Hand-over after my visit to the hand clinic.

They want a wrist-driven prosthetic right hand for people who have lost their fingers and thumb but keep a working wrist and part of the palm. Bending the wrist closes the hand; straightening it opens it. Nothing to charge. The customer is a small prosthetics maker that supplies clinics. It expects 100 hands a year, each scaled to its wearer.

The first wearer:
- The other hand is 80 mm across the knuckles and 180 mm from wrist axis to middle fingertip. Match both within 5 mm.
- What is left of the palm is 44 mm broad and 50 mm long, 32 mm thick at the heel and 17 mm at its end.
- The wrist can push with 2.3 N m at most.

What it must do:
- Close to a fist within 55 degrees of wrist movement.
- Hold a full standard drink can, 66 mm across, 3.6 N.
- Carry a 2 kg bag hooked on the curled fingers.
- Survive 25 N backwards and 29 N sideways on the tip of one straight finger.
- Weigh no more than 220 g.
- Reach no more than 50 mm up the forearm from the wrist axis, so that sleeves still fit.

It is worn all day, with sweat, rain and hand washing. The wearer puts it on with one hand, and whatever fastens it must come off for washing. Materials against the skin need ISO 10993 data. A clinic technician must be able to replace worn parts of the drive with hand tools, without breaking a bond.

Parts and outside work should stay below 400 euros a hand, with no tooling bill.

The maker has a fitting bench, a sewing machine, a vacuum-forming oven, filament and resin printers and a small lathe. It buys from moulders, machine shops, printing bureaus, sheet-metal and laser cutters, foundries, orthopaedic textile suppliers and fastener dealers.

## Design

**What the wrist can give**

The only source of force is a wrist that pushes with 2.3 N m, and a fist must fit inside 55° of its travel. I take 46°. The forearm carries a cuff, the remaining palm sits in a shell, and the two are hinged at the wrist. Anything tied to the cuff that passes above the hinge is drawn as the palm bends down.

Links could do this, but five digits of three joints need fifteen sets of them. Cords bend round corners, so I use 0.9 mm UHMWPE braid. Between its holes in cuff and palm, the thumb's strand grows from 10.7 to 19.5 mm over 46°, which draws 8.8 mm. The same working gives a mean of 10.8 mm for index and middle finger, and 9.4 mm for ring and little finger.

One cord per digit would stall the wrist as soon as one finger touched something. I give the thumb its own cord and let each pair of fingers share one, looped round a smooth pin, so that a finger goes on closing when its neighbour stops. A blocked thumb still ends the stroke.

The thumb's shortest lever at the wrist is 9.4 mm. All of 2.3 N m in that cord is 245 N. I size its path for 320 N and a pair's pin for 250 N. The cord is rated at 1000 N.

**A finger that closes on 10 mm of cord**

In each joint the cord runs under the bare 3 mm pin, 2 mm from its axis. As the joint bends, the cord lifts off and spans two rounded lips of R4, and its lever at the knuckle grows to 4 mm. That puts the better lever where gripping happens. I estimate 2.3 mm of cord for the end joint and 4.2 mm each for the other two.

Elastics open the digits. Their levers set the order of closing: about 2 mm at the end joint, 3.65 at the knuckle and 4.55 at the middle joint. The fingertip hooks first, the knuckle follows, and the middle joint takes the rest.

A backward push of 25 N at a tip 86 mm from the knuckle pin is 2.15 N m. The opening stop is a shoulder about 5 mm above the pin, so pin and shoulder each see some 430 N. The worst bearing is in the knuckle's lugs: 215 N on 3 × 2.3 mm at the pin's chamfered end, or 31 MPa. Sintered nylon 12 breaks at about 45 MPa. Tongues have 0.15 mm of room a side, so the cheeks take a sideways push before the pin bends.

In the fingertip the cord is tied round a 4 mm bar across a 3 mm pocket. 320 × 3 / 8 = 120 N mm on 6.28 mm³ is 19 MPa.

All four fingers are the same pieces. The thumb shares the middle segment and tip. Its ball and first segment are its own, because its pin is rolled 46° against its skin. It then swings round the wrist side of a can and meets the fingers from across.

**Holding a can, and making room for a heel**

A flat palm plate would touch a can along one line. I curve the plate down toward the wrist through 60°, so that with 1 mm of rubber on it the can sits in a 33 mm radius, with a ridge at the heel to keep it from being squeezed out. Inside, the same curve makes room for the thick end of the wearer's palm. With 3 mm of foam on the plate and 2 mm of felt in the roof, about 38 mm is left at the heel and 19 mm at 50 mm from the axis.

The full wrist moment, pressed on the cushion's rear edge 24 mm from the axis, is 95 N on the plate. Its two rear ears are therefore 6 mm thick where the rest is 2.5.

**One process for the shapes**

A hundred hands in a hundred sizes and 400 euros rule out moulds. Milling the palm would take many set-ups and could not make its curved tunnels. Filament printing needs supports in the palm's hollows. I have the twelve nylon shapes laser-sintered in PA12 by a bureau, and the blue ones dyed. Powder must come out, so each tunnel has 4 mm windows along its length, and the hollow segments of the digits have one under the pad. Pin holes are reamed: 2.98 mm where a pin is pressed, 3.2 where it turns.

Pads, liners and straps are strips cut flat and laid to their curves, which needs no tool either. The palm's felt is stretched over a block.

Sintered tunnels are rough, so each cord runs through the palm in a smooth 2 × 1.2 mm tube, bent no tighter than R12 and belled at the wrist. The fingers' tubes are PTFE. The thumb's is nylon 12: the whole pull presses it with 320 / (12 × 0.9) = 30 MPa in its bends, and whether the cord cuts in is to be tested.

**The wrist hinge**

The cuff is an arch, open below so that the hand can go in. An open arch springs inward, and a plain pin would let its lugs slip off. Each pivot is a 6 mm post of 316 stainless with a 7.5 mm head, put in from the skin side. Its outer end is knurled into a 7.6 mm deep seat in the palm, and an M2.5 screw through the dome draws it home. The head lies 0.2 mm below the lug's face. With 320 N on one post, the lug's 1.7 mm of full bore sees 320 / (6 × 1.7) = 31 MPa.

**Setting, strap and service**

Three brass pins slide 11.4 mm in a band on the cuff, each on an M2.5 × 20 screw. As set, 9 mm are left to take up.

A 20 mm loop strap goes under the forearm and over a bar in each side of the cuff. A hook tab sewn to each end closes on it. The lap is 3 mm thick and the slot 3.5 mm, so the strap pulls right out for washing.

At full effort the cuff levers on its liner's front edge, 7 mm behind the axis. A strap at 22 mm, beside the tensioners, would press the forearm with 95 × 31 / 15 = 196 N. I put it at 37 mm, where it presses with 95 × 31 / 30 = 98 N. Only the cuff's two sides run on that far, below the band, and the foam liner goes with them. A quarter of the pull, 25 N, hangs on the rear end of each side, 22 mm behind the solid wall: 550 N mm on at least 7 × 4.5 mm, or 23 MPa.

Knuckle lugs printed in the palm would save pieces, but the elastic's anchor would be buried. I put lugs and anchor on a ball with a keyed stem, held by one screw from below. The plate leaves the four fingers' screws free. The thumb's leans by 32°, and its head does not pass the plate's thick ear, so there the plate comes off first.

Each digit is pinned together on the bench, padded and given its elastic. Tubes go into the palm, then the digits, felt liner and plate. The cords are looped round the tensioners, which go into the band, and the band goes onto the cuff. The posts join palm and cuff, and the cuff gets its liner, keepers and strap. The cords' free ends are drawn through last and tied off through the windows in the tip pads. A new cord needs the band's one screw out, a new elastic the digit's cord untied, its one stem screw out and, for the thumb, the plate's four.

**Check**

- Size: met, both within 5 mm of 180 and 80. 92 + 31 + 31.4 + 23.7 = 178 mm to the middle fingertip, and about 82 mm across the knuckles.
- Remaining palm: met in the socket, not shown on the way in. There 44.8 mm between the cuff's lugs must pass 44, and the liners just behind them stand 41 mm apart. The socket is at least 48 mm wide over those 50 mm and 57 mm long, with the depths above.
- Fist within 55°: met by geometry at 46°. The little finger's middle joint ends at 64°.
- Can: it fits the cradle; the hold is to be tested. I estimate that a 66 mm can slips at 5 to 7 N. A quick full fist is paid for in grip force.
- 2 kg bag: missed. With the handle 20 mm from bent knuckles, four fingers need about 1.1 N m at the wrist. Two of different pairs need 2.2, because their neighbours' strands pull as hard. That is before the elastics and leaves no margin. Before release, a catch between palm and cuff, set and freed by the other hand, must therefore hold the wrist bent against cords, elastics and the bag's own pull on the palm. Its place, its strength and how it lets go under load have still to be worked out, and then tested with the bag; the model doesn't have it.
- 25 N backwards: the knuckle pin's seats see 31 MPa; the lugs' thin outer walls, the stem and its screw are to be tested. 29 N sideways: not shown. 29 × 86 = 2.5 N m twists the tongue between the knuckle's lugs, which are at most 3 mm thick. Their bending has to be worked out, and the lugs thickened if need be, before they are tested.
- Mass: 152 cm³ of nylon at 1 g and 38 g for the rest make about 190 g, which leaves 30 g for the catch; to be weighed.
- Forearm: met. The cuff's sides end 49.2 mm behind the wrist axis, where 50 is allowed.
- One-handed fitting and washing: to be tried with the wearer. The strap comes out, and screws, posts and digit pins are stainless. The digit pins' grade, 420, can pit in sweat; a salt-water soak must decide whether they become 316.
- ISO 10993: supplier data still to be collected for foam, felt, strap and nylon.
- Service without breaking a bond: met for cords and elastics; to be tried for the tubes, whose wrist ends are belled in place.
- Cost: not costed. Sintering without tools, repeated finger pieces, flat-cut strips and standard screws serve it, but quotes for parts and outside work must be added up against the 400 euros.

Two weak spots remain. The cuff is only 41 mm wide between its liners, slim for a hand of this size, so many wearers will need it widened separately. The first wearer's wrist has still to be measured, and the cuff widened to suit it, the 44 mm palm that must pass through and any thicker foam. And at full effort the strap still presses the forearm with 98 N, and the liner's front edge with 95 + 98 = 193 N. That can injure skin, so before release the pressure under both must be measured on the wearer, and their foam, 2 mm in the model, thickened until full effort leaves no lasting mark.

design.py (build123d, millimetres) builds the pieces and their assembly, and ends with product, the parts list, where each made piece names the folder of its shop programs. Part 1 of 2:

FILE: design.py
"""Wrist-driven prosthetic right hand, laser-sintered in PA12.

x runs along the wrist axis from thumb to little finger, y toward the fingertips, z out of the back of the hand.
"""
import functools
import math

from build123d import *


# ---------------------------------------------------------------- skeleton
WRIST_Z = 36.35  # height of the wrist axis
WRIST_STROKE = 46
CUFF_TILT = 7  # the open hand hangs this far below the line of the forearm
FINGER_X, FINGER_PITCH = -27.3, 19.5
KNUCKLES = {"index": (86.7, 2.5), "middle": (92, 3.7), "ring": (84.3, 4.3), "little": (74.3, 2.8)}  # y, z
THUMB_AT = (-51, 34.5, -3)
THUMB_SPREAD, THUMB_DROP, THUMB_ROLL = 100.5, 6, -14
THUMB_SKEW = 46  # the pin in the thumb's ball is rolled against its skin, so that the thumb swings round the wrist side of a bottle, opposite the fingers
FIRST_LEN, FIRST_RISE = 31, 2  # from the knuckle pin to the middle pin
MIDDLE_LEN = 31.4
KNUCKLE_RANGE, MIDDLE_RANGE, END_RANGE = 90, 90, 60  # set by bevels on the palm side
# Curl of knuckle, middle and end joint of the empty hand at full stroke: a fist, with the thumb's pad on the back of the index fingertip.
# The end joint closes first and takes 2.3 mm of cord, so that the fingertip hooks round what is gripped; knuckle and middle joint follow with 4.2 each.
CURL = {"thumb": (90, 71.5, 60), "index": (90, 83, 60), "middle": (90, 84, 60), "ring": (90, 75, 60), "little": (90, 64, 60)}

# ---------------------------------------------------------------- digit joints
PIN_D, PIN_LEN, TIP_PIN_LEN, PIN_CHAMFER = 3, 14, 12, 0.25
PIN_KNURL = 2.2  # a straight knurl on the end that goes in last bites into one cheek of the fork
PIN_TIGHT, PIN_FREE, PIN_LEAD_IN = 2.98, 3.2, 0.2  # reamed holes of fork and tongue
GAP, STOP_GAP = 0.35, 0.05  # between faces that pass, and faces that meet
KNUCKLE_TONGUE_W, MIDDLE_TONGUE_W, END_TONGUE_W = 8.6, 7.6, 6.4
TONGUE_PLAY = 0.15  # under a side load the cheeks bear before the pin does
FIRST_FORK_W, TIP_FORK_W = 14.8, 12.6
EYE_R, END_EYE_R = 4.4, 4.2
SHOULDER_Y, THUMB_SHOULDER_Y, SHOULDER_TOP = -2.4, 1.5, 6  # the tongue's shoulder butts on the fork here when the digit is straight
CORD_D, CORD_WAY_D = 0.9, 1.8
UNDER_PIN = (0, 1.4, -2.35)  # where the cord passes each pin, in the segment in front of it
ELASTIC_D, ELASTIC_WAY_D = 0.9, 2.1
# The closing cord runs under each bare pin. As a joint bends, the cord lifts off the pin and spans two round lips, so that its lever
# grows from 2 mm to 4 (knuckle and middle joint) and 3 (end joint). The lips' crests, as distance from the pin and height
LIP, END_LIP, LIP_R = (7.4, -0.5), (7.7, -0.2), 4
THUMB_LIPS = (8, 1.2), (7.9, 0.9)  # higher in the thumb's first segment, for its cord has the shortest stroke
THUMB_SLOT_H = 3.4  # so cord and elastic share one slot there
# The elastic rides on a saddle at the knuckle and the middle joint, and on the bare end pin. The smaller its lever, the sooner a joint closes
SADDLE_R, MIDDLE_SADDLE_R, SADDLE_GAP, GROOVE_W = 3.2, 4.1, 1.5, 2.2
END_ROOF = (-2.9, 2.4)  # the crest of a round lip that holds the elastic down behind the end pin
END_TIE = (7, 1.2)  # a rib between cord and elastic ties the two leaves of the end tongue
LEAD_IN = 0.3
EDGE_R = 0.8

# Sections of the segments: y, half width, underside, widest line, back, fullness of the back (2 is an ellipse).
FIRST_ROWS = [(-6, 6.6, -7, 0, 8.9, 1.8), (1, 7.5, -8.1, 0, 9.2, 1.9), (8, 7.7, -8.3, 0, 8.9, 2), (15, 7.4, -7.4, 0.5, 8, 2.15),
              (22, 7.35, -6.3, 1.5, 8.4, 2.5), (29, 7.55, -5.4, 2.2, 8.5, 2.7), (36, 6.7, -4, 2.2, 7.4, 2.5)]
MIDDLE_ROWS = [(-7, 6.5, -6.5, 0, 8.4, 1.9), (-0.5, 7.2, -7.5, 0, 8.9, 2.15), (6, 7.4, -8.1, 0, 8.5, 2.15), (12, 6.9, -8.1, 0, 7.1, 2.1),
               (18, 6.45, -7.2, 0.4, 6.1, 2.3), (24.5, 6.55, -6, 1.3, 5.5, 3), (31, 4.6, -4.8, 1.3, 4.3, 3)]
TIP_ROWS = [(-5.5, 4.9, -5.3, 0, 7.1, 2.3), (-1, 6.1, -6.5, 0, 7.1, 2.3), (4, 6.55, -7, 0, 6.5, 2.2), (9, 6.35, -6.6, 0, 5.9, 2.2),
            (14, 6.2, -5.7, 0.5, 5.5, 2.4), (17.5, 6, -4.3, 1, 5.3, 2.5), (20.2, 4.8, -2, 1.7, 4.9, 2.4), (21.8, 2.6, 1, 2.6, 4.2, 2.1)]
# Pointed covers: y of the point, its radius, half its angle, height of the underside.
FIRST_COVER, MIDDLE_COVER, TIP_COVER = (-4.6, 1.6, 35, 6.6), (-5.7, 1.3, 37, 6.75), (-5, 0.9, 42, 5.3)
RAMP_ANGLE, CHEEK_ANGLE, CHIN_ANGLE = 65, 145, 215  # where the seams leave the eyes
NAIL = [(0, 23.7), (2.2, 22.9), (3.8, 20), (4.2, 16), (3.7, 12.6), (2.6, 11.1), (0, 10.8)]  # half of its outline
NAIL_TOP, NAIL_DROP, NAIL_R, NAIL_T = 6.3, 2.5, 9, 1.6  # its crown's height over the pin, and the angle at which it falls
NAIL_GROOVE_W, NAIL_GROOVE_DEPTH = 0.5, 0.6
NAIL_HOLE_Y, NAIL_HOLE_Z, NAIL_HOLE_D = 21.1, 2.2, 1.9
LOOP_HOLE_X, LOOP_HOLE_Y, LOOP_HOLE_Z, LOOP_HOLE_D = 1.65, 0.9, 2.9, 1.9
TIE_POCKET_Y, TIE_POCKET = 11.9, (3, 7.8, 3.2)  # width, length, roof
TIE_BAR_D, TIE_BAR_AT, TIE_BAR_ROOT = 4, (12.2, -0.4), 0.5  # it bears the whole pull of a cord; the fillet at its roots
FIRST_HOLLOW, MIDDLE_HOLLOW = (9, 22.5, 0.8, 5.5), (8.5, 23, -0.3, 4.5)  # from, to, height, radius
WINDOW, PAD_WINDOW = (8, 4), (7, 3)  # in the segment and in its pad: they let the powder out and the cords be threaded
# Rubber grip pads, bonded on flats of the palm side
PAD_W, PAD_LEN, PAD_T, PAD_AT, PAD_TILT = 7, 11.5, 2, (0, 15.5, -6.3), 8.5
TIP_PAD_Y, TIP_PAD_CENTRE, TIP_PAD_R, TIP_PAD_WRAP = 6, (13.2, 2.4), 7.4, 80
TIP_WINDOW_Y, TIP_WINDOW_WRAP = 8, 17  # a window in the tip's pad leaves the cord's knot open
PAD_CORNER, PAD_PLAY = 1, 0.2

BALL_R = 7.4
STEM_W, STEM_LOW, STEM_TOP, STEM_ROOT, STEM_END, STEM_R = 12.4, -4.4, 5.2, -2.6, -15, 3
STEM_PLAY = 0.3  # across and above; its screw draws the stem onto the socket's floor
STEM_SCREW_X, STEM_SCREW_Y, STEM_SCREW_SEAT = 3.2, -12.4, -6.2
STEM_SCREW_D, STEM_SCREW_LEN, STEM_PILOT_D = 2.2, 9.5, 1.7
BOLLARD_Y, BOLLARD_D, BOLLARD_ROOM = -10.2, 2, 4.4  # the elastic's loop is dropped over it, and the socket's roof keeps it there
COVER_ROOM = (6.2, -5.4)  # radius and end of the neck behind the thumb's ball, over which its cover turns

# ---------------------------------------------------------------- palm
PALM_BASE = -8  # the flat underside
# Control net of the back of the hand: ribs from the wrist to the knuckles, each from the thumb side to the little finger's.
PALM_NET = [
    [(-28, -7, -12), (-27, -7, 2), (-25, -7, 14), (-14, -7, 21), (0, -7, 22), (14, -7, 20), (25, -7, 14), (28, -7, 3), (28, -7, -12)],
    [(-32, 6, -12), (-31, 7, 2), (-27, 7, 14), (-15, 7, 22), (0, 7, 23), (15, 7, 21), (31, 6, 16), (33, 7, 4), (31, 8, -12)],
    [(-45, 17, -12), (-40, 18, -1), (-32, 18, 13), (-17, 18, 21), (0, 18, 23), (17, 18, 22), (33, 18, 17), (38, 18, 3), (37, 18, -12)],
    [(-48, 30, -12), (-67, 25, 2), (-38, 29, 13), (-19, 29, 22), (0, 29, 23), (19, 29, 22), (36, 29, 17), (42, 29, 3), (39, 29, -12)],
    [(-62, 45, -12), (-57, 44, 0), (-40, 43, 13), (-21, 43, 21), (0, 43, 23), (19, 43, 21), (35, 43, 16), (41, 43, 2), (39, 43, -12)],
    [(-40, 53, -12), (-42, 53, 0), (-36, 54, 13), (-21, 54, 21), (0, 54, 22), (19, 54, 19), (36, 54, 16), (42, 54, 3), (39, 54, -12)],
    [(-40, 69, -12), (-43, 70, 0), (-37, 70, 12), (-22, 69, 18), (-3, 69, 20), (17, 65, 17), (37, 62, 13), (42, 63, 3), (40, 62, -12)],
    [(-41, 82, -12), (-43, 83, 0), (-36, 81, 10), (-23, 81, 13), (-9, 87, 16), (13, 78, 15), (35, 71, 14), (43, 73, 5), (40, 71, -12)],
    [(-38, 88, -12), (-40, 90, -1), (-33, 90, 6), (-22, 86, 7), (-9, 96, 8), (12, 85, 7), (32, 77, 8), (40, 78, 1), (38, 76, -12)],
    [(-36, 89, -12), (-33, 89, -12), (-29, 89, -12), (-21, 86, -12), (-7, 90, -12), (14, 82, -12), (28, 75, -12), (32, 75, -12), (35, 75, -12)],
]
# Tendon ridges and the hollows between them, the crease round the thumb's ball, the dip behind the little finger's knuckle,
# and the roll along the wrist's edge: from, to, height, half width.
PALM_RELIEF = [((-9, 74), (-9, 24), 0.5, 5), ((0, 60), (-2, 22), -0.8, 5), ((11, 70), (7, 24), 0.6, 4), ((19, 54), (13, 20), -0.8, 4),
               ((27, 62), (21, 24), 0.6, 3.5), ((-38, 76), (-37, 56), -0.7, 2.5), ((-39, 52), (-44.5, 42), -0.9, 2.2),
               ((-45, 38), (-42, 28), -0.7, 2.2), ((22, 74), (30, 71), -2.2, 5), ((-22, 3), (-9, 11), 0.6, 3)]
WRIST_ARCH = [(-34, -7), (-26, -1.5), (-19.5, 3.3), (-12, 8.6), (0, 12), (10, 10.8), (20, 6.2), (27.3, 0), (34, -7)]
# Socket for the wearer's palm: y, thumb side, far side, roof, fullness
SOCKET_ROWS = [(-8, -23, 25, 17, 2.2), (5, -23.5, 25.5, 17.6, 2.2), (18, -26.8, 28.8, 18.7, 2.3), (31, -28.5, 31.4, 18.8, 2.4),
               (43, -29.5, 32, 18, 2.4), (52, -29.3, 29, 15, 2.3), (57, -26, 19, 8.8, 2.1)]
# The room between socket and knuckles, the wall above it, and a pocket in the far wall; the palm plate shuts both
ROOM, ROOM_ROOF = [(-38, 60), (21, 60), (21, 67.4), (3.4, 67.4), (3.4, 75), (-19, 75), (-19, 69.8), (-38, 69.8)], 3.8
WALL_POCKET_AT, WALL_POCKET = (35.9, 40), (16, 4, 10)  # length, width, depth
KNUCKLE_BAY_W, THUMB_BAY_W, KNUCKLE_BAY_Y = 16.6, 17.6, -9.3  # the room in which a first segment swings
THUMB_RECESS, THUMB_RECESS_LEAN, THUMB_RECESS_TURN = (7.6, 11.5, 11), 33, 20  # a cone: both radii and its length
THENAR_WALL, THENAR_Y = 2.6, -13  # a mound under the low corner of the thumb's stem
# Each cord runs in a tube: PTFE for the fingers, nylon 12 for the thumb, which can take the wearer's whole pull. A flare behind the stem
# holds it. Once threaded, its wrist end is belled with a warm mandrel, so that the cord leaves over a curve all through the stroke
TUBE_D, TUBE_BORE, FLARE_D, FLARE_LEN, BELL_ANGLE = 2, 1.2, 3, 1, 18
TUNNEL_D, TUNNEL_BEND, TUNNEL_WALL, BELL_PLAY = 2.4, 12, 1.2, 0.1
THUMB_FLARE_BACK = 1.3  # the thumb's tube meets its stem at a slant, and so starts further back
# Tunnels for the tubes, in the palm's wall: the run from the stem to the first corner, the other corners, and the mouth in the rear face
TUNNELS = {"thumb": (6.9, [(-28.4, 26.6, 9.2), (-21.8, 10.5, 14.5), (-21.6, 1.7, 12.1)]),
           "index": (3.3, [(-28, 42.9, 12.2), (-18.9, 10.6, 16.4), (-18.1, 4.4, 14.7)]),
           "middle": (5.1, [(-16, 50.7, 17.1), (-16.9, 36.7, 18.5), (-15.3, 12.3, 17.9), (-14.8, 6.8, 16.7)]),
           "ring": (7.9, [(18.5, 53.6, 15.9), (23.2, 36.9, 17.6), (23.3, 9.4, 14.6), (22.5, 4.3, 14.1)]),
           "little": (2.8, [(33.4, 40, 7.2), (27, 7.9, 12.6), (24.9, 2.3, 11.8)])}
# Windows through which the powder is blown and rodded out of each tunnel, by y; liner and plate cover them
CLEAN_OUT_D = 4
CLEAN_OUTS = {"thumb": (18, 29), "index": (25, 37, 50, 64), "middle": (18, 30, 44, 65), "ring": (18, 30, 45, 63), "little": (21, 33, 46)}
BADGE_AT, BADGE_LEAN = (-20.8, 62, 18.3), (-10, -15)
BADGE_R, BADGE_PROUD, BADGE_SUNK = 11.6, 1.5, 1.9
BADGE_PLAY = 0.2
BADGE_OPENINGS = [(-3, 6.6, 6.6), (6.3, 6.5, 9.5)]  # offset, half width, half length

PLATE_T, PLATE_EAR_T, PLATE_EAR_Y, LINER_T = 2.5, 6, 35, 2
PALM_LINER_Y, PALM_LINER_LOW = (13, 51.5), 1
PLATE_SCREWS = [(-34.5, 26), (-35.2, 55.5), (35.3, 54), (35.2, 27)]
PLATE = [(-39.2, 21.2), (-39.2, 29), (-33.5, 33.5), (-33.5, 45), (-40, 51), (-40, 71.5), (-21, 71.5), (-21, 76.5), (5.4, 76.5), (5.4, 69), (22.5, 69),
         (22.5, 64.5), (29, 64.5), (29, 59.2), (39.8, 59.2), (39.8, 22)]  # it leaves every stem's screw free
# Toward the wrist the plate curves down: outside it is a cradle and heel ridge that fit a standard 66 mm drink can,
# inside it makes room for the heel of the wearer's hand
CRADLE_Y, CRADLE_R, CRADLE_WRAP, CRADLE_X, CHEEK_T, RIDGE_R = 56, 33, 60, (-28.3, 29), 2.5, 2
PALM_PAD_W, PALM_PAD_T, PALM_PAD_FLAT, PALM_PAD_WRAP = 50, 1, 8, 59
CUSHION_W, CUSHION_T, CUSHION_WRAP = 50, 3, (3, 55)  # foam under the wearer's palm
INSERT_D, INSERT_LEN = 4, 4
FLAT_SCREW_D, FLAT_SCREW_LEN, FLAT_HEAD_D, FLAT_HEAD_H, FLAT_HOLE_D = 3, 6, 6.72, 1.86, 3.4  # ISO 10642 M3x6
FLAT_GRIP, FLAT_HEAD_PLAY = 2.2, 0.2  # from a sunk head's top to its insert

# ---------------------------------------------------------------- wrist pivots, x from the middle of the hand
# The wrist has no stop of its own. The palm can tip 30 degrees back from the open hand, which slackens the cords; a fitter who takes up
# 4 to 6 mm at the tensioners starts the stroke 20 degrees further back, and so ends it at 33 degrees of flexion instead of 53.
CUFF_LUG_X, CUFF_LUG_R, CUFF_LUG_NECK = (22.4, 25.7), 5.6, 4.4
PALM_LUG_X, PALM_LUG_R, PALM_LUG_ROOT = (26, 28.5), 6.4, 9
COLLAR_R, COLLAR_T = 7, 0.8
# Each dome is one with the palm's lug and wall, and the post's seat runs on into it. A seam parts it from the skin.
DOME_R, DOME_TOP, DOME_EDGE, DOME_FOOT, DOME_HOLE_D = 7.5, 36.3, 4.8, 0.6, 5
SEAM_W, SEAM_Y, SEAM_SLANT = 0.5, 2, 30  # the seam's floor follows the skin
POST_D, POST_X, POST_KNURL, POST_CHAMFER = 6, (22.6, 33.6), 6.5, 0.2  # its inner end lies below the lug's face, clear of the skin
# The cuff is an open arch that springs inward, so each post has a head, sunk in the cuff's lug, which keeps the lug on it
POST_HEAD_D, POST_HEAD_T, POST_RECESS_D, POST_END_PLAY = 7.5, 0.8, 8, 0.2
POST_RECESS_X = POST_X[0] + POST_HEAD_T + POST_END_PLAY  # the floor of the head's recess
POST_HOLLOW_D, POST_HOLLOW_LEN, DRILL_POINT = 4, 4.5, 118
POST_TIGHT, POST_FREE = 5.96, 6.2  # the palm's sintered seat, which the knurl fills for most of its length, and the cuff's reamed hole
POST_LEN, DOME_SEAT = POST_X[1] - POST_X[0], POST_X[1] + 1.1  # a screw draws the post onto the floor of its seat
SCREW_D, SCREW_PITCH, SCREW_HOLE_D, DOME_SCREW_LEN = 2.5, 0.45, 2.9, 6  # ISO 7380 M2.5x6

# ---------------------------------------------------------------- cuff and tensioner; angles run over the arch from the far side
CUFF_R, CUFF_FLOOR_R, CUFF_BASE, CUFF_FRONT = CUFF_LUG_X[0], 23.5, -8, -6.5
CUFF_BEADS = [(25, CUFF_FRONT), (27.2, -8.2), (27.9, -10.3), (27.6, -12.3), (28.9, -14.4), (29.5, -17), (29.4, -20)]  # radius, y
CUFF_TAIL = [(29.6, -27), (29.8, -33), (29.6, -41), (28.9, -49.2)]
CUFF_REAR_Y, CUFF_REAR_DIP = -37.6, 1.9  # the rear of the arch
CUFF_LEG_TOP = 8.5  # below this height, and so below the band, the cuff's sides run on behind the arch to carry the strap
BAND_Y, BAND_ANGLE, BAND_PLAY = -20, 22, 0.25
BAND_BACK = [(31.2, -21), (31.3, -25), (31.1, -29), (30.1, -32), (29.7, -35), (29, -38.5)]
RAIL_ROOT_W, RAIL_TOP_W, RAIL_TOP, RAIL_SCREW_Y = 9, 12, 25.5, -27  # dovetail
# Three round tensioner pins slide 11.4 mm, each on a screw that runs across it. The cord is looped round the pin's step: the thumb has its
# own, index and middle finger share one cord, ring and little finger another, so that a finger goes on closing when its neighbour stops
TENSIONERS = {"thumb": (147.5, ["thumb"]), "near": (129.5, ["middle", "index"]), "far": (44, ["little", "ring"])}  # angle, digits
TENSIONER_R, TENSIONER_PLAY = 26.1, 0.2  # of the screws' axes
TENSIONER_D, TENSIONER_T, TENSIONER_STEP_D, TENSIONER_STEP_T, TENSIONER_AXIS = 6, 4.4, 4.4, 0.9, 2.5
TENSIONER_Y = -20.5  # as set, with 9 mm to take up; the fitter lets the near one out a turn, so that all digits meet at full stroke
CHANNEL_Y, HEAD_SEAT_Y, SEAT_HOLE_D = (-32.6, -15.2), -34.6, 2.8
BAND_POCKETS, BAND_POCKET_Y, BAND_POCKET_R = [(55, 72), (108, 118)], (-34, -22), 28.4  # from, to
CUFF_POCKET, CUFF_POCKET_R, CUFF_POCKET_Y = (57, 117), (24, 26.2), -10  # from, to: in the arch in front of the band, which shuts it
BUTTON_SCREW_LEN, BUTTON_HEAD_D, BUTTON_HEAD_H = 20, 4.7, 1.4  # ISO 7380 M2.5x20
# Where each cord enters the cuff, through a belled mouth: angle, radius, y. The fingers' lie in the front face, high enough for a full fist
CUFF_HOLES = {"thumb": (150, 26.2, -7.4), "index": (143.5, 24.1, -6.5), "middle": (135, 24.1, -6.5), "ring": (49, 24.6, -6.5), "little": (38, 24.6, -6.5)}
CUFF_WAY_D, CUFF_BEND, CUFF_BELL_ANGLE = 2, 3.5, 32
CUFF_WAY_RISE = 0.1  # each way meets its channel this far above the middle of the pin's step
CUFF_VENTS = [((160, 26.6, -7.8), (159, 22.4, -13)), ((162.5, 28.4, -10), (166, 22.4, -15))]  # from the beads to the liner
# One loop strap runs under the forearm and over a bar in each side of the cuff. Each end goes on as a hook tab, which closes on the strap.
# Tab and sewn lap pass the slot behind the bar, so that the strap opens for the hand to go in, and comes out for washing
STRAP_W, STRAP_T, STRAP_Y, STRAP_BEND_Z, STRAP_RETURN, STRAP_PLAY = 20, 1, -37, -6.5, 28, 0.6  # the further back, the less it presses the forearm
HOOK_TAB_T, HOOK_TAB, STRAP_SLOT = 2, (4, 86), 3.5  # from, to
BAR_T, BAR_Z, STRAP_PAD_W, STRAP_PAD_WRAP = HOOK_TAB_T, -2.2, 24, 140
BROW_AT, BROW = (27, -25.4, -2.3), (6.6, 4.4, 12.6)  # the rounded post in front of each keeper
KEEPER_Z, KEEPER_OUT, KEEPER_PLAY = (-5.5, 3.8), 31.6, 0.4
KEEPER_X, SILL_X, GUIDE_ANGLE = CUFF_R + BAR_T + STRAP_SLOT, 29.3, 45  # the keeper's hollow back guides the strap round its bar
KEEPER_SEAT_X = 28  # the top of the slope on which it is bonded
KEEPER_NIB, KEEPER_NIBS = 0.5, [(-5.9, -2.6), (-0.6, 1.2)]  # from, to: they centre the keeper in its window, and leave two slots at each end
CUFF_LINER_Y, CUFF_LINER_FROM, LINER_HOLE_D = (-34, -7), 6, 7.2  # the hole lets the band's screw out
LEG_LINER_Y = -47.5  # the liner's end on the cuff's sides
GUARD_R, GUARD_X, GUARD_Z = 5, 26.2, -4.4  # the round boss below each keeper
MOUND_R, MOUND_Z, MOUND_ANGLE = 4.5, 6.6, 12.5  # and the mound that laps over it
MOUND = [(0, 31.2), (2, 30.9), (4, 30), (6, 29.3), (8, 27.9)]

FAR = 60  # reach of a cut that runs right through

THUMB_SKIN = Pos(THUMB_AT) * Rot(Z=THUMB_SPREAD) * Rot(X=-THUMB_DROP) * Rot(Y=THUMB_ROLL)
ROOTS = {"thumb": THUMB_SKIN * Rot(Y=THUMB_SKEW)}
ROOTS |= {name: Pos(FINGER_X + k * FINGER_PITCH, y, z) for k, (name, (y, z)) in enumerate(KNUCKLES.items())}
TO_MIDDLE, TO_TIP = Pos(0, FIRST_LEN, FIRST_RISE), Pos(0, MIDDLE_LEN, 0)
PAD = Pos(PAD_AT) * Rot(X=PAD_TILT)
ELASTIC_Z, MIDDLE_ELASTIC_Z, END_ELASTIC_Z = SADDLE_R + ELASTIC_D / 2, MIDDLE_SADDLE_R + ELASTIC_D / 2, END_ROOF[1] - ELASTIC_D / 2
CRADLE = Pos(0, CRADLE_Y, PALM_BASE - PLATE_T - PALM_PAD_T - CRADLE_R)
BADGE = Pos(BADGE_AT) * Rot(*BADGE_LEAN, 0)
UP, DOWN = (Align.CENTER, Align.CENTER, Align.MIN), (Align.CENTER, Align.CENTER, Align.MAX)


# ---------------------------------------------------------------- shared shapes
def polar(r, angle):
    return r * math.cos(math.radians(angle)), r * math.sin(math.radians(angle))


def on_arch(angle, r, y):
    x, z = polar(r, angle)
    return Vector(x, y, z)


def tangent_at(r, angle, z):
    """The point at height z on the line that touches a circle at that angle."""
    c, s = polar(1, angle)
    return (r - s * z) / c, z


def side_view(points, r=0, at=Pos()):
    """A sketch across a pin: a polygon and the eye of radius r."""
    with BuildSketch(Plane(at * Plane.YZ.location)) as view:
        with BuildLine():
            Polyline(points, close=True)
        make_face()
        if r:
            Circle(r)
    return view.sketch


def ring_sector(inner, outer, start, end, plane):
    """Part of a ring, between two angles."""
    with BuildSketch(plane) as sector:
        Circle(outer)
        Circle(inner, mode=Mode.SUBTRACT)
        Polygon((0, 0), *[polar(FAR, start + (end - start) * k / 4) for k in range(5)], align=None, mode=Mode.INTERSECT)
    return sector.sketch


def oval(y, left, right, low, mid, top, full):
    """A closed section across y; full shapes its upper half."""
    points = []
    for angle in range(-90, 270, 20):
        c, s = polar(1, angle)
        power = 2 / full if s > 0 else 1
        reach = (abs(c) ** (2 / power) + abs(s) ** (2 / power)) ** (-power / 2)
        points.append(((left + right) / 2 + (right - left) / 2 * c * reach, y, mid + (top - mid if s > 0 else mid - low) * s * reach))
    return Wire([Edge.make_spline(points, periodic=True, parameters=list(range(len(points) + 1)))])


def segment_skin(rows):
    return Solid.make_loft([oval(y, -half, half, *rest) for y, half, *rest in rows])


def pointed(rows, cover):
    """A segment's skin, trimmed to its pointed cover, with the cut edge rounded."""
    with BuildPart() as segment:
        add(segment_skin(rows))
        extrude(cover_plan(cover), amount=FAR, both=True, mode=Mode.INTERSECT)
        skin = segment.faces().sort_by(SortBy.AREA)[-1]
        fillet([e for e in skin.edges() if e.bounding_box().max.Y < 10], EDGE_R)
    return segment.part


def hollow(start, end, z, r):
    """The room inside a segment, its window and the flat for its pad."""
    with BuildPart() as room:
        add(bore((0, start, z), (0, end, z), 2 * r))
        fillet(room.edges().filter_by(GeomType.CIRCLE), r - 1)
        with BuildSketch(Plane(PAD)):
            SlotOverall(*WINDOW, rotation=90)
        extrude(amount=r)
        with Locations(PAD):
            Box(FAR / 3, PAD_LEN + 2 * PAD_PLAY, FAR / 3, align=DOWN)
    return room.part


def cover_plan(cover, grow=0):
    """The pointed cover seen from above."""
    y, r, angle, _ = cover
    apex = y + r - (r + grow) / math.sin(math.radians(angle))
    with BuildSketch() as plan:
        spread = FAR * math.tan(math.radians(angle))
        Polygon((0, apex), (spread, apex + FAR), (-spread, apex + FAR), align=None)
        fillet(plan.vertices().sort_by(Axis.Y)[0], r + grow)
    return plan.sketch


def bore(a, b, d):
    a, b = Vector(a), Vector(b)
    return Solid.make_cylinder(d / 2, (b - a).length, Plane(a, z_dir=b - a))


def bent_line(points, radius):
    with BuildLine() as path:
        FilletPolyline(points, radius=radius)
    return path.wire()


def tunnel(path, d):
    with BuildPart() as way:
        with BuildSketch(Plane(path @ 0, z_dir=path % 0)):
            Circle(d / 2)
        sweep(path=path)
    return way.part


def pin_hole(d, width, at=Pos(), lead=PIN_LEAD_IN):
    """A cross hole with a lead-in at both faces of a part that wide."""
    with BuildPart() as hole:
        with BuildSketch():
            mouth, w = d / 2 + lead, width / 2
            Polygon((-w - 1, 0), (w + 1, 0), (w + 1, mouth), (w, mouth), (w - lead, d / 2), (lead - w, d / 2), (-w, mouth), (-w - 1, mouth), align=None)
        revolve(axis=Axis.X)
    return hole.part.moved(at)


def cord_slot(lip, way, at=Pos(), saddle=0, height=CORD_WAY_D):
    """The slot in which the cord leaves a joint over its lip, forward or back; in a tongue it runs on round the elastic's saddle."""
    y, z = way * lip[0], lip[1]
    with BuildPart() as slot:
        with BuildSketch(Plane.YZ):
            with Locations((y / 2, z + (height - LIP_R) / 2)):
                Rectangle(lip[0], height + LIP_R)
            with Locations((y, z - LIP_R)):
                Circle(LIP_R, mode=Mode.SUBTRACT)
            if saddle:
                Circle(EYE_R + GAP)
                add(Circle(saddle + SADDLE_GAP, mode=Mode.PRIVATE).split(Plane.ZX))
                add(Circle(saddle, mode=Mode.PRIVATE).split(Plane.ZX), mode=Mode.SUBTRACT)
        extrude(amount=GROOVE_W / 2, both=True)
    return slot.part.moved(at)


def over(lip, way, at=Pos(), d=CORD_WAY_D):
    """The middle of a way or cord of that size on a lip's crest."""
    return (at * Pos(0, way * lip[0], lip[1] + d / 2)).position


def way_between(a, b, d, past=0.5):
    a, b = Vector(a), Vector(b)
    run = (b - a).normalized() * past
    return bore(a - run, b + run, d)


def rear_tongue(top, reach, shoulder=SHOULDER_Y):
    """Side view of a tongue that trails behind its segment: eye, stop shoulder and neck."""
    y = shoulder + STOP_GAP
    return side_view([(0, 0), (reach, -reach), (reach, top), (y, top), (y, 0)], EYE_R)


def fork_slot(at=Pos(), shoulder=SHOULDER_Y, heel=224):
    return side_view([(0, 0), polar(FAR / 3, heel), (FAR / 3, -FAR / 3), (FAR / 3, FAR / 3), (shoulder, FAR / 3), (shoulder, 0)], EYE_R + GAP, at)


def bell(d, radius, angle, at, beyond=0):
    """A way of diameter d that widens along an arc of that radius to its mouth at a plane, and runs on so far beyond it."""
    across, length = polar(radius, angle)
    mouth = d / 2 + radius - across
    with BuildPart() as way:
        with BuildSketch(Plane.XZ):
            with BuildLine():
                RadiusArc((d / 2, -length), (mouth, 0), radius)
                Polyline((mouth, 0), *([(mouth, beyond)] if beyond else []), (0, beyond), (0, -length), (d / 2, -length))
            make_face()
        revolve(axis=Axis.Z)
    return way.part.moved(at.location)


# ---------------------------------------------------------------- digits
def stem_way(name, past=0):
    """The cord's way from the lip in a ball to the end of its stem, and so far past that. The thumb's bends toward the wrist."""
    run = -STEM_END - LIP[0]
    if name != "thumb":
        return Edge.make_line(over(LIP, -1), over(LIP, -1) - (0, run + past, 0))
    across, back = polar(TUNNEL_BEND, math.degrees(math.asin(run / TUNNEL_BEND) + past / TUNNEL_BEND))
    return Edge.make_tangent_arc(over(LIP, -1), (0, -1, 0), over(LIP, -1) + (across - TUNNEL_BEND, -back, 0))


def knuckle_ball(name, shoulder):
    with BuildPart() as ball:
        with BuildSketch(Plane.XZ.offset(-STEM_ROOT)):
            with Locations((0, (STEM_LOW + STEM_TOP) / 2)):
                RectangleRounded(STEM_W, STEM_TOP - STEM_LOW, STEM_R)
        extrude(amount=STEM_ROOT - STEM_END)
        chamfer(ball.faces().sort_by(Axis.Y)[0].edges(), 0.5)
        if name == "thumb":
            neck_r, neck_y = COVER_ROOM
            extrude(ring_sector(neck_r, 2 * neck_r, 90, 180, Plane.XZ), amount=-neck_y, mode=Mode.SUBTRACT)
        Sphere(BALL_R, rotation=(0, 90, 0))
        extrude(fork_slot(shoulder=shoulder), amount=KNUCKLE_TONGUE_W / 2 + TONGUE_PLAY, both=True, mode=Mode.SUBTRACT)
        add([pin_hole(PIN_TIGHT, 2 * BALL_R - 0.4), cord_slot(LIP, -1), tunnel(stem_way(name, 1.5), CORD_WAY_D)], mode=Mode.SUBTRACT)
        add(bore((0, BOLLARD_Y + BOLLARD_D / 2 + 0.2, SADDLE_R), (0, 0, SADDLE_R), ELASTIC_WAY_D), mode=Mode.SUBTRACT)
        with BuildSketch(Plane.XY.offset(SADDLE_R - 1)):
            with Locations((0, BOLLARD_Y)):
                Circle(BOLLARD_ROOM / 2)
                Circle(BOLLARD_D / 2, mode=Mode.SUBTRACT)
        extrude(amount=STEM_TOP, mode=Mode.SUBTRACT)
        with Locations((STEM_SCREW_X, STEM_SCREW_Y, 0)):
            Cylinder(STEM_PILOT_D / 2, FAR, mode=Mode.SUBTRACT)
    return ball.part


def make_knuckle_ball():
    return knuckle_ball("index", SHOULDER_Y)


def make_thumb_ball():
    return knuckle_ball("thumb", THUMB_SHOULDER_Y)


def first_segment(lips, shoulder, slot_height, skew=0):
    """Built about its knuckle pin; its skin, fork and pad are rolled back by skew."""
    under, shell = FIRST_COVER[3], Rot(Y=-skew)
    fork = shell * TO_MIDDLE
    with BuildPart() as tongue:
        # flush with the ball, and solid with the segment under its cover
        extrude(shell * cover_plan(FIRST_COVER, -GAP), amount=FAR, both=True)
        Sphere(BALL_R + 2 * GAP, rotation=(0, 90, 0), mode=Mode.INTERSECT)
        Sphere(BALL_R, rotation=(0, 90, 0))
        extrude(rear_tongue(FAR / 6, FAR / 6, shoulder), amount=KNUCKLE_TONGUE_W / 2, both=True, mode=Mode.INTERSECT)
    with BuildPart() as first:
        add(pointed(FIRST_ROWS, FIRST_COVER).moved(shell))
        # seat on the ball, and the bevel that stops the knuckle
        Sphere(BALL_R + GAP, rotation=(0, 0, -90), mode=Mode.SUBTRACT)
        extrude(side_view([(0, -FAR), (0, under), (-FAR, under), (-FAR, -FAR)], at=shell), amount=FAR, both=True, mode=Mode.SUBTRACT)
        extrude(side_view([(0, 0), (-FAR, 0), (-FAR, -FAR), polar(FAR, -KNUCKLE_RANGE / 2)]), amount=FAR, both=True, mode=Mode.SUBTRACT)
        add(tongue.part)
        # fork of the middle joint
        nose = [(0, 0), polar(EYE_R, RAMP_ANGLE), tangent_at(EYE_R, RAMP_ANGLE, FAR / 2), (-2 * FAR, -FAR), polar(FAR, 270 - MIDDLE_RANGE / 2)]
        extrude(side_view(nose, EYE_R, fork), amount=FAR, both=True, mode=Mode.INTERSECT)
        extrude(fork_slot(fork), amount=MIDDLE_TONGUE_W / 2 + TONGUE_PLAY, both=True, mode=Mode.SUBTRACT)
        add([pin_hole(PIN_FREE, KNUCKLE_TONGUE_W), pin_hole(PIN_TIGHT, FIRST_FORK_W, fork)], mode=Mode.SUBTRACT)
        # ways of cord and elastic
        add([cord_slot(lips[0], 1, saddle=SADDLE_R, height=slot_height), cord_slot(lips[1], -1, fork, height=slot_height), hollow(*FIRST_HOLLOW).moved(shell)], mode=Mode.SUBTRACT)
        add(way_between(over(lips[0], 1), over(lips[1], -1, fork), CORD_WAY_D), mode=Mode.SUBTRACT)
        add(way_between((0, SADDLE_R - 1, ELASTIC_Z), (fork * Pos(0, 0, MIDDLE_ELASTIC_Z)).position, ELASTIC_WAY_D), mode=Mode.SUBTRACT)
    return first.part


def make_first_segment():
    return first_segment((LIP, LIP), SHOULDER_Y, CORD_WAY_D)


def make_thumb_segment():
    return first_segment(THUMB_LIPS, THUMB_SHOULDER_Y, THUMB_SLOT_H, THUMB_SKEW)


def make_middle_segment():
    under, seat, end_seat = MIDDLE_COVER[3], EYE_R + GAP, END_EYE_R + GAP
    roof_y, roof_z = END_ROOF
    roof_r = (END_EYE_R - roof_z) / 2
    with BuildPart() as middle:
        add(pointed(MIDDLE_ROWS, MIDDLE_COVER))
        # seat on the first segment's fork
        rear = [(0, 0), polar(seat, RAMP_ANGLE), tangent_at(seat, RAMP_ANGLE, under), (-FAR, under), (-FAR, -FAR), polar(FAR, -MIDDLE_RANGE / 2)]
        extrude(side_view(rear, seat), amount=FAR, both=True, mode=Mode.SUBTRACT)
        extrude(rear_tongue(SHOULDER_TOP, seat + 1), amount=MIDDLE_TONGUE_W / 2, both=True)
        # seat and tongue for the fingertip
        cheek = END_EYE_R + 2 * STOP_GAP
        front = [(0, 0), polar(FAR, CHIN_ANGLE), (FAR, -FAR), tangent_at(cheek, CHEEK_ANGLE, FAR), polar(cheek, CHEEK_ANGLE)]
        extrude(side_view(front, end_seat, TO_TIP), amount=FAR, both=True, mode=Mode.SUBTRACT)
        neck = [(0, 0), (0, END_EYE_R), (-5.5, END_EYE_R), polar(5.5, CHIN_ANGLE)]
        extrude(side_view(neck, END_EYE_R, TO_TIP), amount=END_TONGUE_W / 2, both=True)
        # ways of cord and elastic
        add([cord_slot(LIP, 1, saddle=MIDDLE_SADDLE_R), cord_slot(END_LIP, -1, TO_TIP, PIN_D / 2), hollow(*MIDDLE_HOLLOW)], mode=Mode.SUBTRACT)
        add(way_between(over(LIP, 1), over(END_LIP, -1, TO_TIP), CORD_WAY_D), mode=Mode.SUBTRACT)
        add(way_between((0, MIDDLE_SADDLE_R - 1, MIDDLE_ELASTIC_Z), (0, MIDDLE_LEN + roof_y, END_ELASTIC_Z), ELASTIC_WAY_D), mode=Mode.SUBTRACT)
        with BuildSketch(Plane.YZ):
            with Locations((MIDDLE_LEN + roof_y - roof_r, roof_z + roof_r)):
                SlotCenterToCenter(2 * roof_r, 2 * roof_r)
            with Locations((MIDDLE_LEN, END_TIE[1] / 2 - 0.1)):
                SlotOverall(*END_TIE)
        extrude(amount=GROOVE_W / 2, both=True)
        add([pin_hole(PIN_FREE, MIDDLE_TONGUE_W), pin_hole(PIN_FREE, END_TONGUE_W, TO_TIP)], mode=Mode.SUBTRACT)
    return middle.part


def nail_shell(grow, top, bottom):
    """The nail's outline, grown so much, between two heights over its curved face."""
    axis = Pos(0, 0, NAIL_TOP - NAIL_R) * Rot(X=-NAIL_DROP)
    with BuildPart() as shell:
        with BuildSketch():
            with BuildLine():
                Spline(NAIL + [(-x, y) for x, y in NAIL[-2:0:-1]], periodic=True)
            make_face()
            if grow:
                offset(amount=grow)
        extrude(amount=FAR / 3)
        add(bore((0, 0, 0), (0, FAR, 0), 2 * (NAIL_R + top)).moved(axis), mode=Mode.INTERSECT)
        add(bore((0, 0, 0), (0, FAR, 0), 2 * (NAIL_R + bottom)).moved(axis), mode=Mode.SUBTRACT)
    return shell.part


def make_fingertip():
    under, chin = TIP_COVER[3], CHIN_ANGLE + END_RANGE
    pocket_w, pocket_len, pocket_roof = TIE_POCKET
    with BuildPart() as tip:
        add(segment_skin(TIP_ROWS))
        add(nail_shell(NAIL_GROOVE_W, NAIL_T, -NAIL_GROOVE_DEPTH), mode=Mode.SUBTRACT)
        add(nail_shell(0, 0, -NAIL_T))
        # cheeks of the fork, and the pointed cover above them
        cheek = [(0, 0), polar(FAR, chin), (FAR, 0), (FAR, FAR), (-FAR, FAR), (-FAR, under), tangent_at(END_EYE_R, CHEEK_ANGLE, under), polar(END_EYE_R, CHEEK_ANGLE)]
        extrude(side_view(cheek, END_EYE_R), amount=FAR, both=True, mode=Mode.INTERSECT)
        with BuildSketch(Plane.XY.offset(under - 0.2)):
            Rectangle(FAR / 3, FAR / 3)
            add(cover_plan(TIP_COVER), mode=Mode.SUBTRACT)
        extrude(amount=FAR, mode=Mode.SUBTRACT)
        slot = [(0, 0), (2.2, 3), (2.2, under), (-FAR, under), (-FAR, -FAR), polar(FAR, chin + 1)]
        extrude(side_view(slot, END_EYE_R + GAP), amount=END_TONGUE_W / 2 + TONGUE_PLAY, both=True, mode=Mode.SUBTRACT)
        add([pin_hole(PIN_TIGHT, TIP_FORK_W), cord_slot(END_LIP, 1)], mode=Mode.SUBTRACT)
        # the seat of its pad
        extrude(tip_pad_view(TIP_PAD_R - 2, TIP_PAD_R, 0), amount=PAD_W / 2, both=True)
        extrude(tip_pad_view(TIP_PAD_R, 2 * TIP_PAD_R, PAD_PLAY), amount=FAR, both=True, mode=Mode.SUBTRACT)
        # the two holes at which the elastic's ends are tied, and the pocket and bar for the closing cord; its tail goes up through the nail
        with Locations((LOOP_HOLE_X, LOOP_HOLE_Y, LOOP_HOLE_Z), (-LOOP_HOLE_X, LOOP_HOLE_Y, LOOP_HOLE_Z)):
            Cylinder(LOOP_HOLE_D / 2, FAR, align=UP, mode=Mode.SUBTRACT)
        add(way_between(over(END_LIP, 1), (0, TIE_POCKET_Y, over(END_LIP, 1).Z), CORD_WAY_D), mode=Mode.SUBTRACT)
        with BuildSketch(Plane.XY.offset(pocket_roof)):
            with Locations((0, TIE_POCKET_Y)):
                RectangleRounded(pocket_w, pocket_len, PAD_CORNER)
        extrude(amount=-FAR, mode=Mode.SUBTRACT)
        with Locations((0, NAIL_HOLE_Y, NAIL_HOLE_Z)):
            Cylinder(NAIL_HOLE_D / 2, FAR, align=UP, mode=Mode.SUBTRACT)
        add(bore((0, TIE_POCKET_Y + 2, 1), (0, NAIL_HOLE_Y, NAIL_HOLE_Z + 1), CORD_WAY_D), mode=Mode.SUBTRACT)
        add(tie_bar())
    return tip.part


def tie_bar():
    """It spans the fingertip's pocket, with a fillet at each wall."""
    bar_y, bar_z = TIE_BAR_AT
    wall, r = TIE_POCKET[0] / 2, TIE_BAR_D / 2
    with BuildPart() as bar:
        with BuildSketch(Plane.XY.offset(bar_z)):
            with Locations((0, bar_y)):
                Rectangle(2 * wall + 1, r + TIE_BAR_ROOT, align=(Align.CENTER, Align.MIN))
            with Locations((0, bar_y + r + 1)):
                RectangleRounded(2 * wall, 2, TIE_BAR_ROOT, mode=Mode.SUBTRACT)
        revolve(axis=Axis((0, bar_y, bar_z), (1, 0, 0)))
    return bar.part


def tip_pad_view(inner, outer, play, start=TIP_PAD_Y, wrap=TIP_PAD_WRAP):
    """Side view of a layer that runs along under the fingertip and curves up round its end."""
    y, z = TIP_PAD_CENTRE
    with BuildSketch(Plane((0, y, z), x_dir=(0, 1, 0), z_dir=(1, 0, 0))) as view:
        Circle(outer)
        Circle(inner, mode=Mode.SUBTRACT)
        Polygon((0, 0), (0, -FAR), polar(FAR, wrap - 90 + math.degrees(play / inner)), align=None, mode=Mode.INTERSECT)
        with Locations((0, -inner)):
            Rectangle(y - start + play, outer - inner, align=Align.MAX)
    return view.sketch


def make_tip_pad():
    with BuildPart() as window:
        extrude(tip_pad_view(TIP_PAD_R - 1, TIP_PAD_R + PAD_T + 1, 0, TIP_WINDOW_Y, TIP_WINDOW_WRAP), amount=TIE_POCKET[0] / 2, both=True)
        fillet([edge for edge in window.edges() if abs((edge % 0.5).Z) > 0.9], PAD_CORNER)
    with BuildPart() as pad:
        extrude(tip_pad_view(TIP_PAD_R, TIP_PAD_R + PAD_T, 0), amount=PAD_W / 2, both=True)
        add(window.part, mode=Mode.SUBTRACT)
    return pad.part


def make_segment_pad():
    with BuildPart() as pad:
        with BuildSketch():
            RectangleRounded(PAD_W, PAD_LEN, PAD_CORNER)
            RectangleRounded(*PAD_WINDOW, PAD_CORNER, rotation=90, mode=Mode.SUBTRACT)
        extrude(amount=PAD_T)
    return pad.part


def joint_pin(length):
    """Its chamfered end, at z = 0, goes in first."""
    with BuildPart() as pin:
        Cylinder(PIN_D / 2, length, align=UP)
        chamfer(pin.edges().filter_by(GeomType.CIRCLE).sort_by(Axis.Z)[0], PIN_CHAMFER)
    return pin.part


def make_digit_pin():
    return joint_pin(PIN_LEN)


def make_tip_pin():
    return joint_pin(TIP_PIN_LEN)


# ---------------------------------------------------------------- palm
def blend(points, t):
    """The cubic B-spline on these control points, at t from 0 to 1."""
    p = [points[0] * 2 - points[1], *points, points[-1] * 2 - points[-2]]
    t *= len(points) - 1
    i = min(int(t), len(points) - 2)
    s = t - i
    return (p[i] * (1 - s) ** 3 + p[i + 1] * (3 * s**3 - 6 * s * s + 4) + p[i + 2] * (3 * s * (1 + s - s * s) + 1) + p[i + 3] * s**3) / 6


def relief(p):
    height = 0
    for a, b, rise, half in PALM_RELIEF:
        run, off = Vector(b) - Vector(a), Vector(p.X, p.Y) - Vector(a)
        along = min(max(off.dot(run) / run.dot(run), 0), 1)
        height += rise * math.exp(-((off - run * along).length / half) ** 2)
    return Vector(0, 0, height)


@functools.cache
def palm_skin(steps=48):
    ribs = [[blend([Vector(p) for p in rib], j / steps) for rib in PALM_NET] for j in range(steps + 1)]
    grid = [[blend(line, i / steps) for i in range(steps + 1)] for line in ribs]
    return Face.make_surface_from_array_of_points([[p + relief(p) for p in line] for line in grid], tol=0.04, min_deg=3)


@functools.cache
def palm_socket(inset=0):
    return Solid.make_loft([oval(y, left + inset, right - inset, -FAR, -1, roof - inset, full) for y, left, right, roof, full in SOCKET_ROWS])


def knuckle_bay(width, skew=0):
    """The room for one ball, its stem and screw, and the swing of its first segment, whose cover is rolled back by skew."""
    with BuildPart() as bay:
        Sphere(BALL_R + GAP + 0.1, rotation=(0, 0, 90))
        top = 1 if skew else FAR / 2  # the thumb's recess is round
        swing = [(0, 0), (KNUCKLE_BAY_Y, KNUCKLE_BAY_Y), (KNUCKLE_BAY_Y, -FAR / 2), (FAR / 2, -FAR / 2), (FAR / 2, top), (0, top)]
        extrude(side_view(swing), amount=width / 2, both=True)
        if skew:
            add(bore((0, 0, 0), (0, FAR / 2, 0), width + GAP))
        with BuildSketch(Plane(Rot(Y=-skew)).offset(2)):
            add(cover_plan(FIRST_COVER, 0.6))
            Rectangle(KNUCKLE_BAY_W - 1, FAR / 2, mode=Mode.INTERSECT)
        extrude(amount=FAR / 3)
        with BuildSketch(Plane.XZ.offset(-1)):
            with Locations((0, (STEM_LOW + STEM_TOP + STEM_PLAY) / 2)):
                RectangleRounded(STEM_W + STEM_PLAY, STEM_TOP - STEM_LOW + STEM_PLAY, STEM_R)
        extrude(amount=1 - STEM_END)
        with Locations((STEM_SCREW_X, STEM_SCREW_Y, STEM_SCREW_SEAT)):
            Cylinder(2.3, FAR / 3, align=DOWN)
            Cylinder(1.2, -STEM_SCREW_SEAT, align=UP)
    return bay.part


def palm_cord_path(name, before=0, past=0):
    """A tube's middle line from the end of its stem to the palm's rear face, made so much longer at each end."""
    way = stem_way(name).moved(ROOTS[name])
    lead, (*corners, end) = TUNNELS[name]
    start = way @ 1 + (way % 1) * ((THUMB_FLARE_BACK if name == "thumb" else 0) - before)
    return bent_line([start, way @ 1 + (way % 1) * lead, *corners, Vector(end) + (Vector(end) - corners[-1]).normalized() * past], TUNNEL_BEND)


def end_plane(path, t):
    return Plane(path @ t, z_dir=path % t)


def flare(name, grow=0):
    """The cone at the stem's end of a tube."""
    return Solid.make_cone((FLARE_D + grow) / 2, (TUBE_D + grow) / 2, FLARE_LEN, end_plane(palm_cord_path(name), 0))

def tube_room(name):
    """A tube's tunnel, with the seats of its flare and its bell."""
    path, play = palm_cord_path(name), TUNNEL_D - TUBE_D
    return [tunnel(path, TUNNEL_D), flare(name, play), bore(path @ 0, path @ 0 - (path % 0) * 3, FLARE_D + play),
            bell(TUBE_D + BELL_PLAY, TUNNEL_BEND, BELL_ANGLE, end_plane(path, 1), 2)]


def clean_outs(name):
    """A tunnel's windows: into the socket, or down into the room in front of it."""
    path = palm_cord_path(name)
    stations = path.positions([k / 100 for k in range(101)])
    places = [min(stations, key=lambda p: abs(p.Y - y)) for y in CLEAN_OUTS[name]]
    ways = [Vector(0, 0, -1) if p.Y > ROOM[0][1] else Vector(-p.X / 2, 0, -p.Z).normalized() for p in places]
    return [bore(p + way * 0.3, p + way * 9, CLEAN_OUT_D) for p, way in zip(places, ways)]


def palm_room():
    with BuildPart() as room:
        with BuildSketch(Plane.XY.offset(PALM_BASE)) as plan:
            Polygon(ROOM, align=None)
            fillet(plan.vertices(), 1)
        extrude(amount=FAR / 2)
        split(bisect_by=palm_skin().moved(Pos(0, 0, -ROOM_ROOF)), keep=Keep.BOTTOM)
        add([tunnel(palm_cord_path(name), TUNNEL_D + 2 * TUNNEL_WALL) for name in ("index", "middle", "ring")], mode=Mode.SUBTRACT)
    return room.part


def pivot_dome():
    """The far side's collar and dome."""
    foot = PALM_LUG_X[1]
    with BuildPart() as dome:
        add(bore((foot, 0, 0), (DOME_TOP, 0, 0), 2 * DOME_R))
        fillet(dome.edges().filter_by(GeomType.CIRCLE).sort_by(Axis.X)[-1], DOME_EDGE)
        chamfer(dome.edges().filter_by(GeomType.CIRCLE).sort_by(Axis.X)[0], DOME_FOOT)
        add(bore((foot - COLLAR_T, 0, 0), (foot + DOME_FOOT, 0, 0), 2 * COLLAR_R))
    return dome.part


def dome_seam():
    foot = PALM_LUG_X[1]
    with BuildPart() as seam:
        add(bore((foot, 0, 0), (FAR, 0, 0), 2 * (DOME_R + SEAM_W)))
        split(bisect_by=Plane((foot, SEAM_Y, 0), z_dir=polar(1, -SEAM_SLANT)))
    return seam.part


def post_seat():
    """The post's hole with its lead-in, and the sunk hole for its screw."""
    mouth, floor = PALM_LUG_X[0], POST_X[1]
    with BuildPart() as seat:
        with BuildSketch():
            r = POST_TIGHT / 2
            Polygon((mouth - 1, 0), (FAR, 0), (FAR, DOME_HOLE_D / 2), (DOME_SEAT, DOME_HOLE_D / 2), (DOME_SEAT, SCREW_HOLE_D / 2), (floor, SCREW_HOLE_D / 2),
                    (floor, r), (mouth + LEAD_IN, r), (mouth, r + LEAD_IN), (mouth - 1, r + LEAD_IN), align=None)
        revolve(axis=Axis.X)
    return seat.part


def make_palm():
    lug_in, lug_out = PALM_LUG_X
    with BuildPart() as palm:
        with Locations((-10, -5, PALM_BASE)):
            Box(140, 110, 50, align=(Align.CENTER, Align.MIN, Align.MIN))
        split(bisect_by=palm_skin(), keep=Keep.BOTTOM)
        with BuildSketch():
            with BuildLine():
                Spline(WRIST_ARCH)
                Line(WRIST_ARCH[0], WRIST_ARCH[-1])
            make_face()
        extrude(amount=FAR, both=True, mode=Mode.SUBTRACT)
        corner = ROOTS["thumb"] * Pos(STEM_W / 2 - STEM_R, THENAR_Y, STEM_LOW + STEM_R) * Rot(X=-90)
        with Locations(corner):
            Cylinder(STEM_R + THENAR_WALL, STEM_ROOT - THENAR_Y, align=UP)
            Sphere(STEM_R + THENAR_WALL, -90, 0, align=DOWN)
        add([palm_socket(), palm_room()], mode=Mode.SUBTRACT)
        with BuildSketch(Plane.XY.offset(PALM_BASE)):
            with Locations(WALL_POCKET_AT):
                SlotOverall(*WALL_POCKET[:2], rotation=90)
        extrude(amount=WALL_POCKET[2], mode=Mode.SUBTRACT)
        # wrist lugs with their collars and domes, each beside a recess for the cuff's lug
        under = [(PALM_LUG_ROOT, PALM_BASE), (0, -PALM_LUG_R)]
        extrude(side_view([(0, DOME_R), (-FAR, DOME_R), (-FAR, -FAR), (PALM_LUG_ROOT, -FAR), *under]), amount=FAR, both=True, mode=Mode.SUBTRACT)
        extrude(side_view([(0, 0), (-1, CUFF_LUG_R + 0.4), (-1, -FAR), (CUFF_LUG_R + 0.4, -FAR), (CUFF_LUG_R + 0.4, 0)], CUFF_LUG_R + 0.6), amount=lug_in, both=True, mode=Mode.SUBTRACT)
        for side in (1, -1):
            lug = [*under[::-1], (PALM_LUG_ROOT, COLLAR_R), (0, PALM_LUG_R - 0.3)]
            extrude(side_view(lug, PALM_LUG_R, Pos(side * (lug_in + lug_out) / 2, 0, 0)), amount=(lug_out - lug_in) / 2, both=True)
        for shape, mode in ((dome_seam(), Mode.SUBTRACT), (pivot_dome(), Mode.ADD), (post_seat(), Mode.SUBTRACT)):
            add([shape, shape.mirror(Plane.YZ)], mode=mode)
        # holes for the inserts of the palm plate, in the walls
        with Locations([(x, y, PALM_BASE) for x, y in PLATE_SCREWS]):
            Cylinder(INSERT_D / 2, INSERT_LEN + 1.5, align=UP, mode=Mode.SUBTRACT)
        bay = knuckle_bay(KNUCKLE_BAY_W)
        add([bay.moved(ROOTS[name]) for name in KNUCKLES] + [knuckle_bay(THUMB_BAY_W, THUMB_SKEW).moved(ROOTS["thumb"])], mode=Mode.SUBTRACT)
        with Locations(THUMB_SKIN * Rot(Z=-THUMB_RECESS_TURN) * Rot(X=-THUMB_RECESS_LEAN) * Pos(0.5, 0, -0.5)):
            Cone(*THUMB_RECESS, align=UP, mode=Mode.SUBTRACT)
        for name in ROOTS:
            add([*tube_room(name), *clean_outs(name)], mode=Mode.SUBTRACT)
        extrude(BADGE * Pos(0, 0, -BADGE_SUNK) * badge_outline(BADGE_PLAY), amount=10, mode=Mode.SUBTRACT)
    return palm.part


def badge_outline(grow=0):
    with BuildSketch() as ring:
        Circle(BADGE_R + grow)
        for shift, half_w, half_len in BADGE_OPENINGS:
            with Locations((0, shift)):
                Ellipse(half_w - grow, half_len - grow, mode=Mode.SUBTRACT)
        fillet(ring.vertices().group_by(Axis.Y)[-1], 0.4 + grow)
    return ring.sketch


def make_badge_ring():
    with BuildPart() as badge:
        extrude(badge_outline(), amount=BADGE_SUNK + BADGE_PROUD)
    return badge.part


def countersink():
    """The sunk hole for a flat-head screw whose head lies in z = 0 and which points up."""
    mouth = FLAT_HEAD_D / 2 + FLAT_HEAD_PLAY
    with BuildPart() as hole:
        with Locations((0, 0, -FLAT_HEAD_PLAY)):
            Cone(mouth, FLAT_SCREW_D / 2, FLAT_HEAD_H + FLAT_HEAD_PLAY, align=UP)
            Cylinder(mouth, FLAT_SCREW_LEN, align=DOWN)
        Cylinder(FLAT_HOLE_D / 2, FLAT_SCREW_LEN, align=UP)
    return hole.part


def cradle_layer(inner, outer, start, end, flat=0):
    """Side view of a layer of the cradle, between two angles from its crest, and so far on toward the fingers."""
    plane = Plane(CRADLE * Pos(sum(CRADLE_X) / 2, 0, 0) * Plane.YZ.location)
    with BuildSketch(plane) as layer:
        add(ring_sector(inner, outer, 90 + start, 90 + end, Plane.XY))
        if flat:
            with Locations((0, inner)):
                Rectangle(flat, outer - inner, align=Align.MIN)
    return layer.sketch


def make_palm_plate():
    near, far = CRADLE_X
    under = CRADLE_R + PALM_PAD_T
    ridge_y, ridge_z = polar(under + RIDGE_R, 90 + CRADLE_WRAP)
    with BuildPart() as plate:
        with BuildSketch(Plane.XY.offset(PALM_BASE)) as outline:
            Polygon(PLATE[::-1], align=None)
            fillet(outline.vertices(), 2)
        extrude(amount=-PLATE_T)
        # the rear ears, which take most of the wearer's push, are thicker
        with BuildSketch(Plane.XY.offset(PALM_BASE)):
            add(outline.sketch_local)
            Rectangle(2 * FAR, 2 * PLATE_EAR_Y, mode=Mode.INTERSECT)
        extrude(amount=-PLATE_EAR_T)
        # the cradle with its round ridge and two cheeks, hollowed from above
        with BuildSketch(Plane(CRADLE * Pos(near - CHEEK_T, 0, 0) * Plane.YZ.location)):
            Polygon((0, 0), (0, under + PLATE_T), (ridge_y - RIDGE_R, under + PLATE_T), (ridge_y - RIDGE_R, ridge_z), polar(under, 90 + CRADLE_WRAP), align=None)
            Circle(under, mode=Mode.SUBTRACT)
            with Locations((ridge_y, ridge_z)):
                Circle(RIDGE_R)
        extrude(amount=far - near + 2 * CHEEK_T)
        with BuildSketch(Plane(CRADLE * Pos(near, 0, 0) * Plane.YZ.location)):
            Rectangle(FAR, FAR, align=(Align.MAX, Align.MIN))
            add(ring_sector(under, under + PLATE_T, 90, 90 + CRADLE_WRAP, Plane.XY), mode=Mode.SUBTRACT)
            with Locations((ridge_y, ridge_z)):
                Circle(RIDGE_R, mode=Mode.SUBTRACT)
        extrude(amount=far - near, mode=Mode.SUBTRACT)
        with Locations([(x, y, PALM_BASE - FLAT_GRIP) for x, y in PLATE_SCREWS]):
            add(countersink(), mode=Mode.SUBTRACT)
    return plate.part


def make_palm_pad():
    with BuildPart() as pad:
        extrude(cradle_layer(CRADLE_R, CRADLE_R + PALM_PAD_T, 0, PALM_PAD_WRAP, PALM_PAD_FLAT), amount=PALM_PAD_W / 2, both=True)
    return pad.part


def make_palm_cushion():
    floor = CRADLE_R + PALM_PAD_T + PLATE_T
    with BuildPart() as cushion:
        extrude(cradle_layer(floor, floor + CUSHION_T, *CUSHION_WRAP), amount=CUSHION_W / 2, both=True)
    return cushion.part


def make_palm_liner():
    start, end = PALM_LINER_Y
    with BuildPart() as liner:
        with Locations((0, (start + end) / 2, PALM_LINER_LOW)):
            Box(2 * FAR, end - start, FAR, align=UP)
        add(palm_socket(), mode=Mode.INTERSECT)
        add(palm_socket(LINER_T), mode=Mode.SUBTRACT)
    return liner.part


def cord_tube(name):
    mouth, shank = end_plane(palm_cord_path(name), 1), palm_cord_path(name, -FLARE_LEN, -polar(TUNNEL_BEND, BELL_ANGLE)[1])
    with BuildPart() as tube:
        with BuildSketch(end_plane(shank, 0)):
            Circle(TUBE_D / 2)
            Circle(TUBE_BORE / 2, mode=Mode.SUBTRACT)
        sweep(path=shank)
        add(flare(name) - flare(name, TUBE_BORE - TUBE_D))
        add(bell(TUBE_D, TUNNEL_BEND, BELL_ANGLE, mouth) - bell(TUBE_BORE, TUNNEL_BEND, BELL_ANGLE, mouth))
    return tube.part


def make_thumb_tube():
    return cord_tube("thumb")


def make_index_tube():
    return cord_tube("index")


def make_middle_tube():
    return cord_tube("middle")


def make_ring_tube():
    return cord_tube("ring")


def make_little_tube():
    return cord_tube("little")
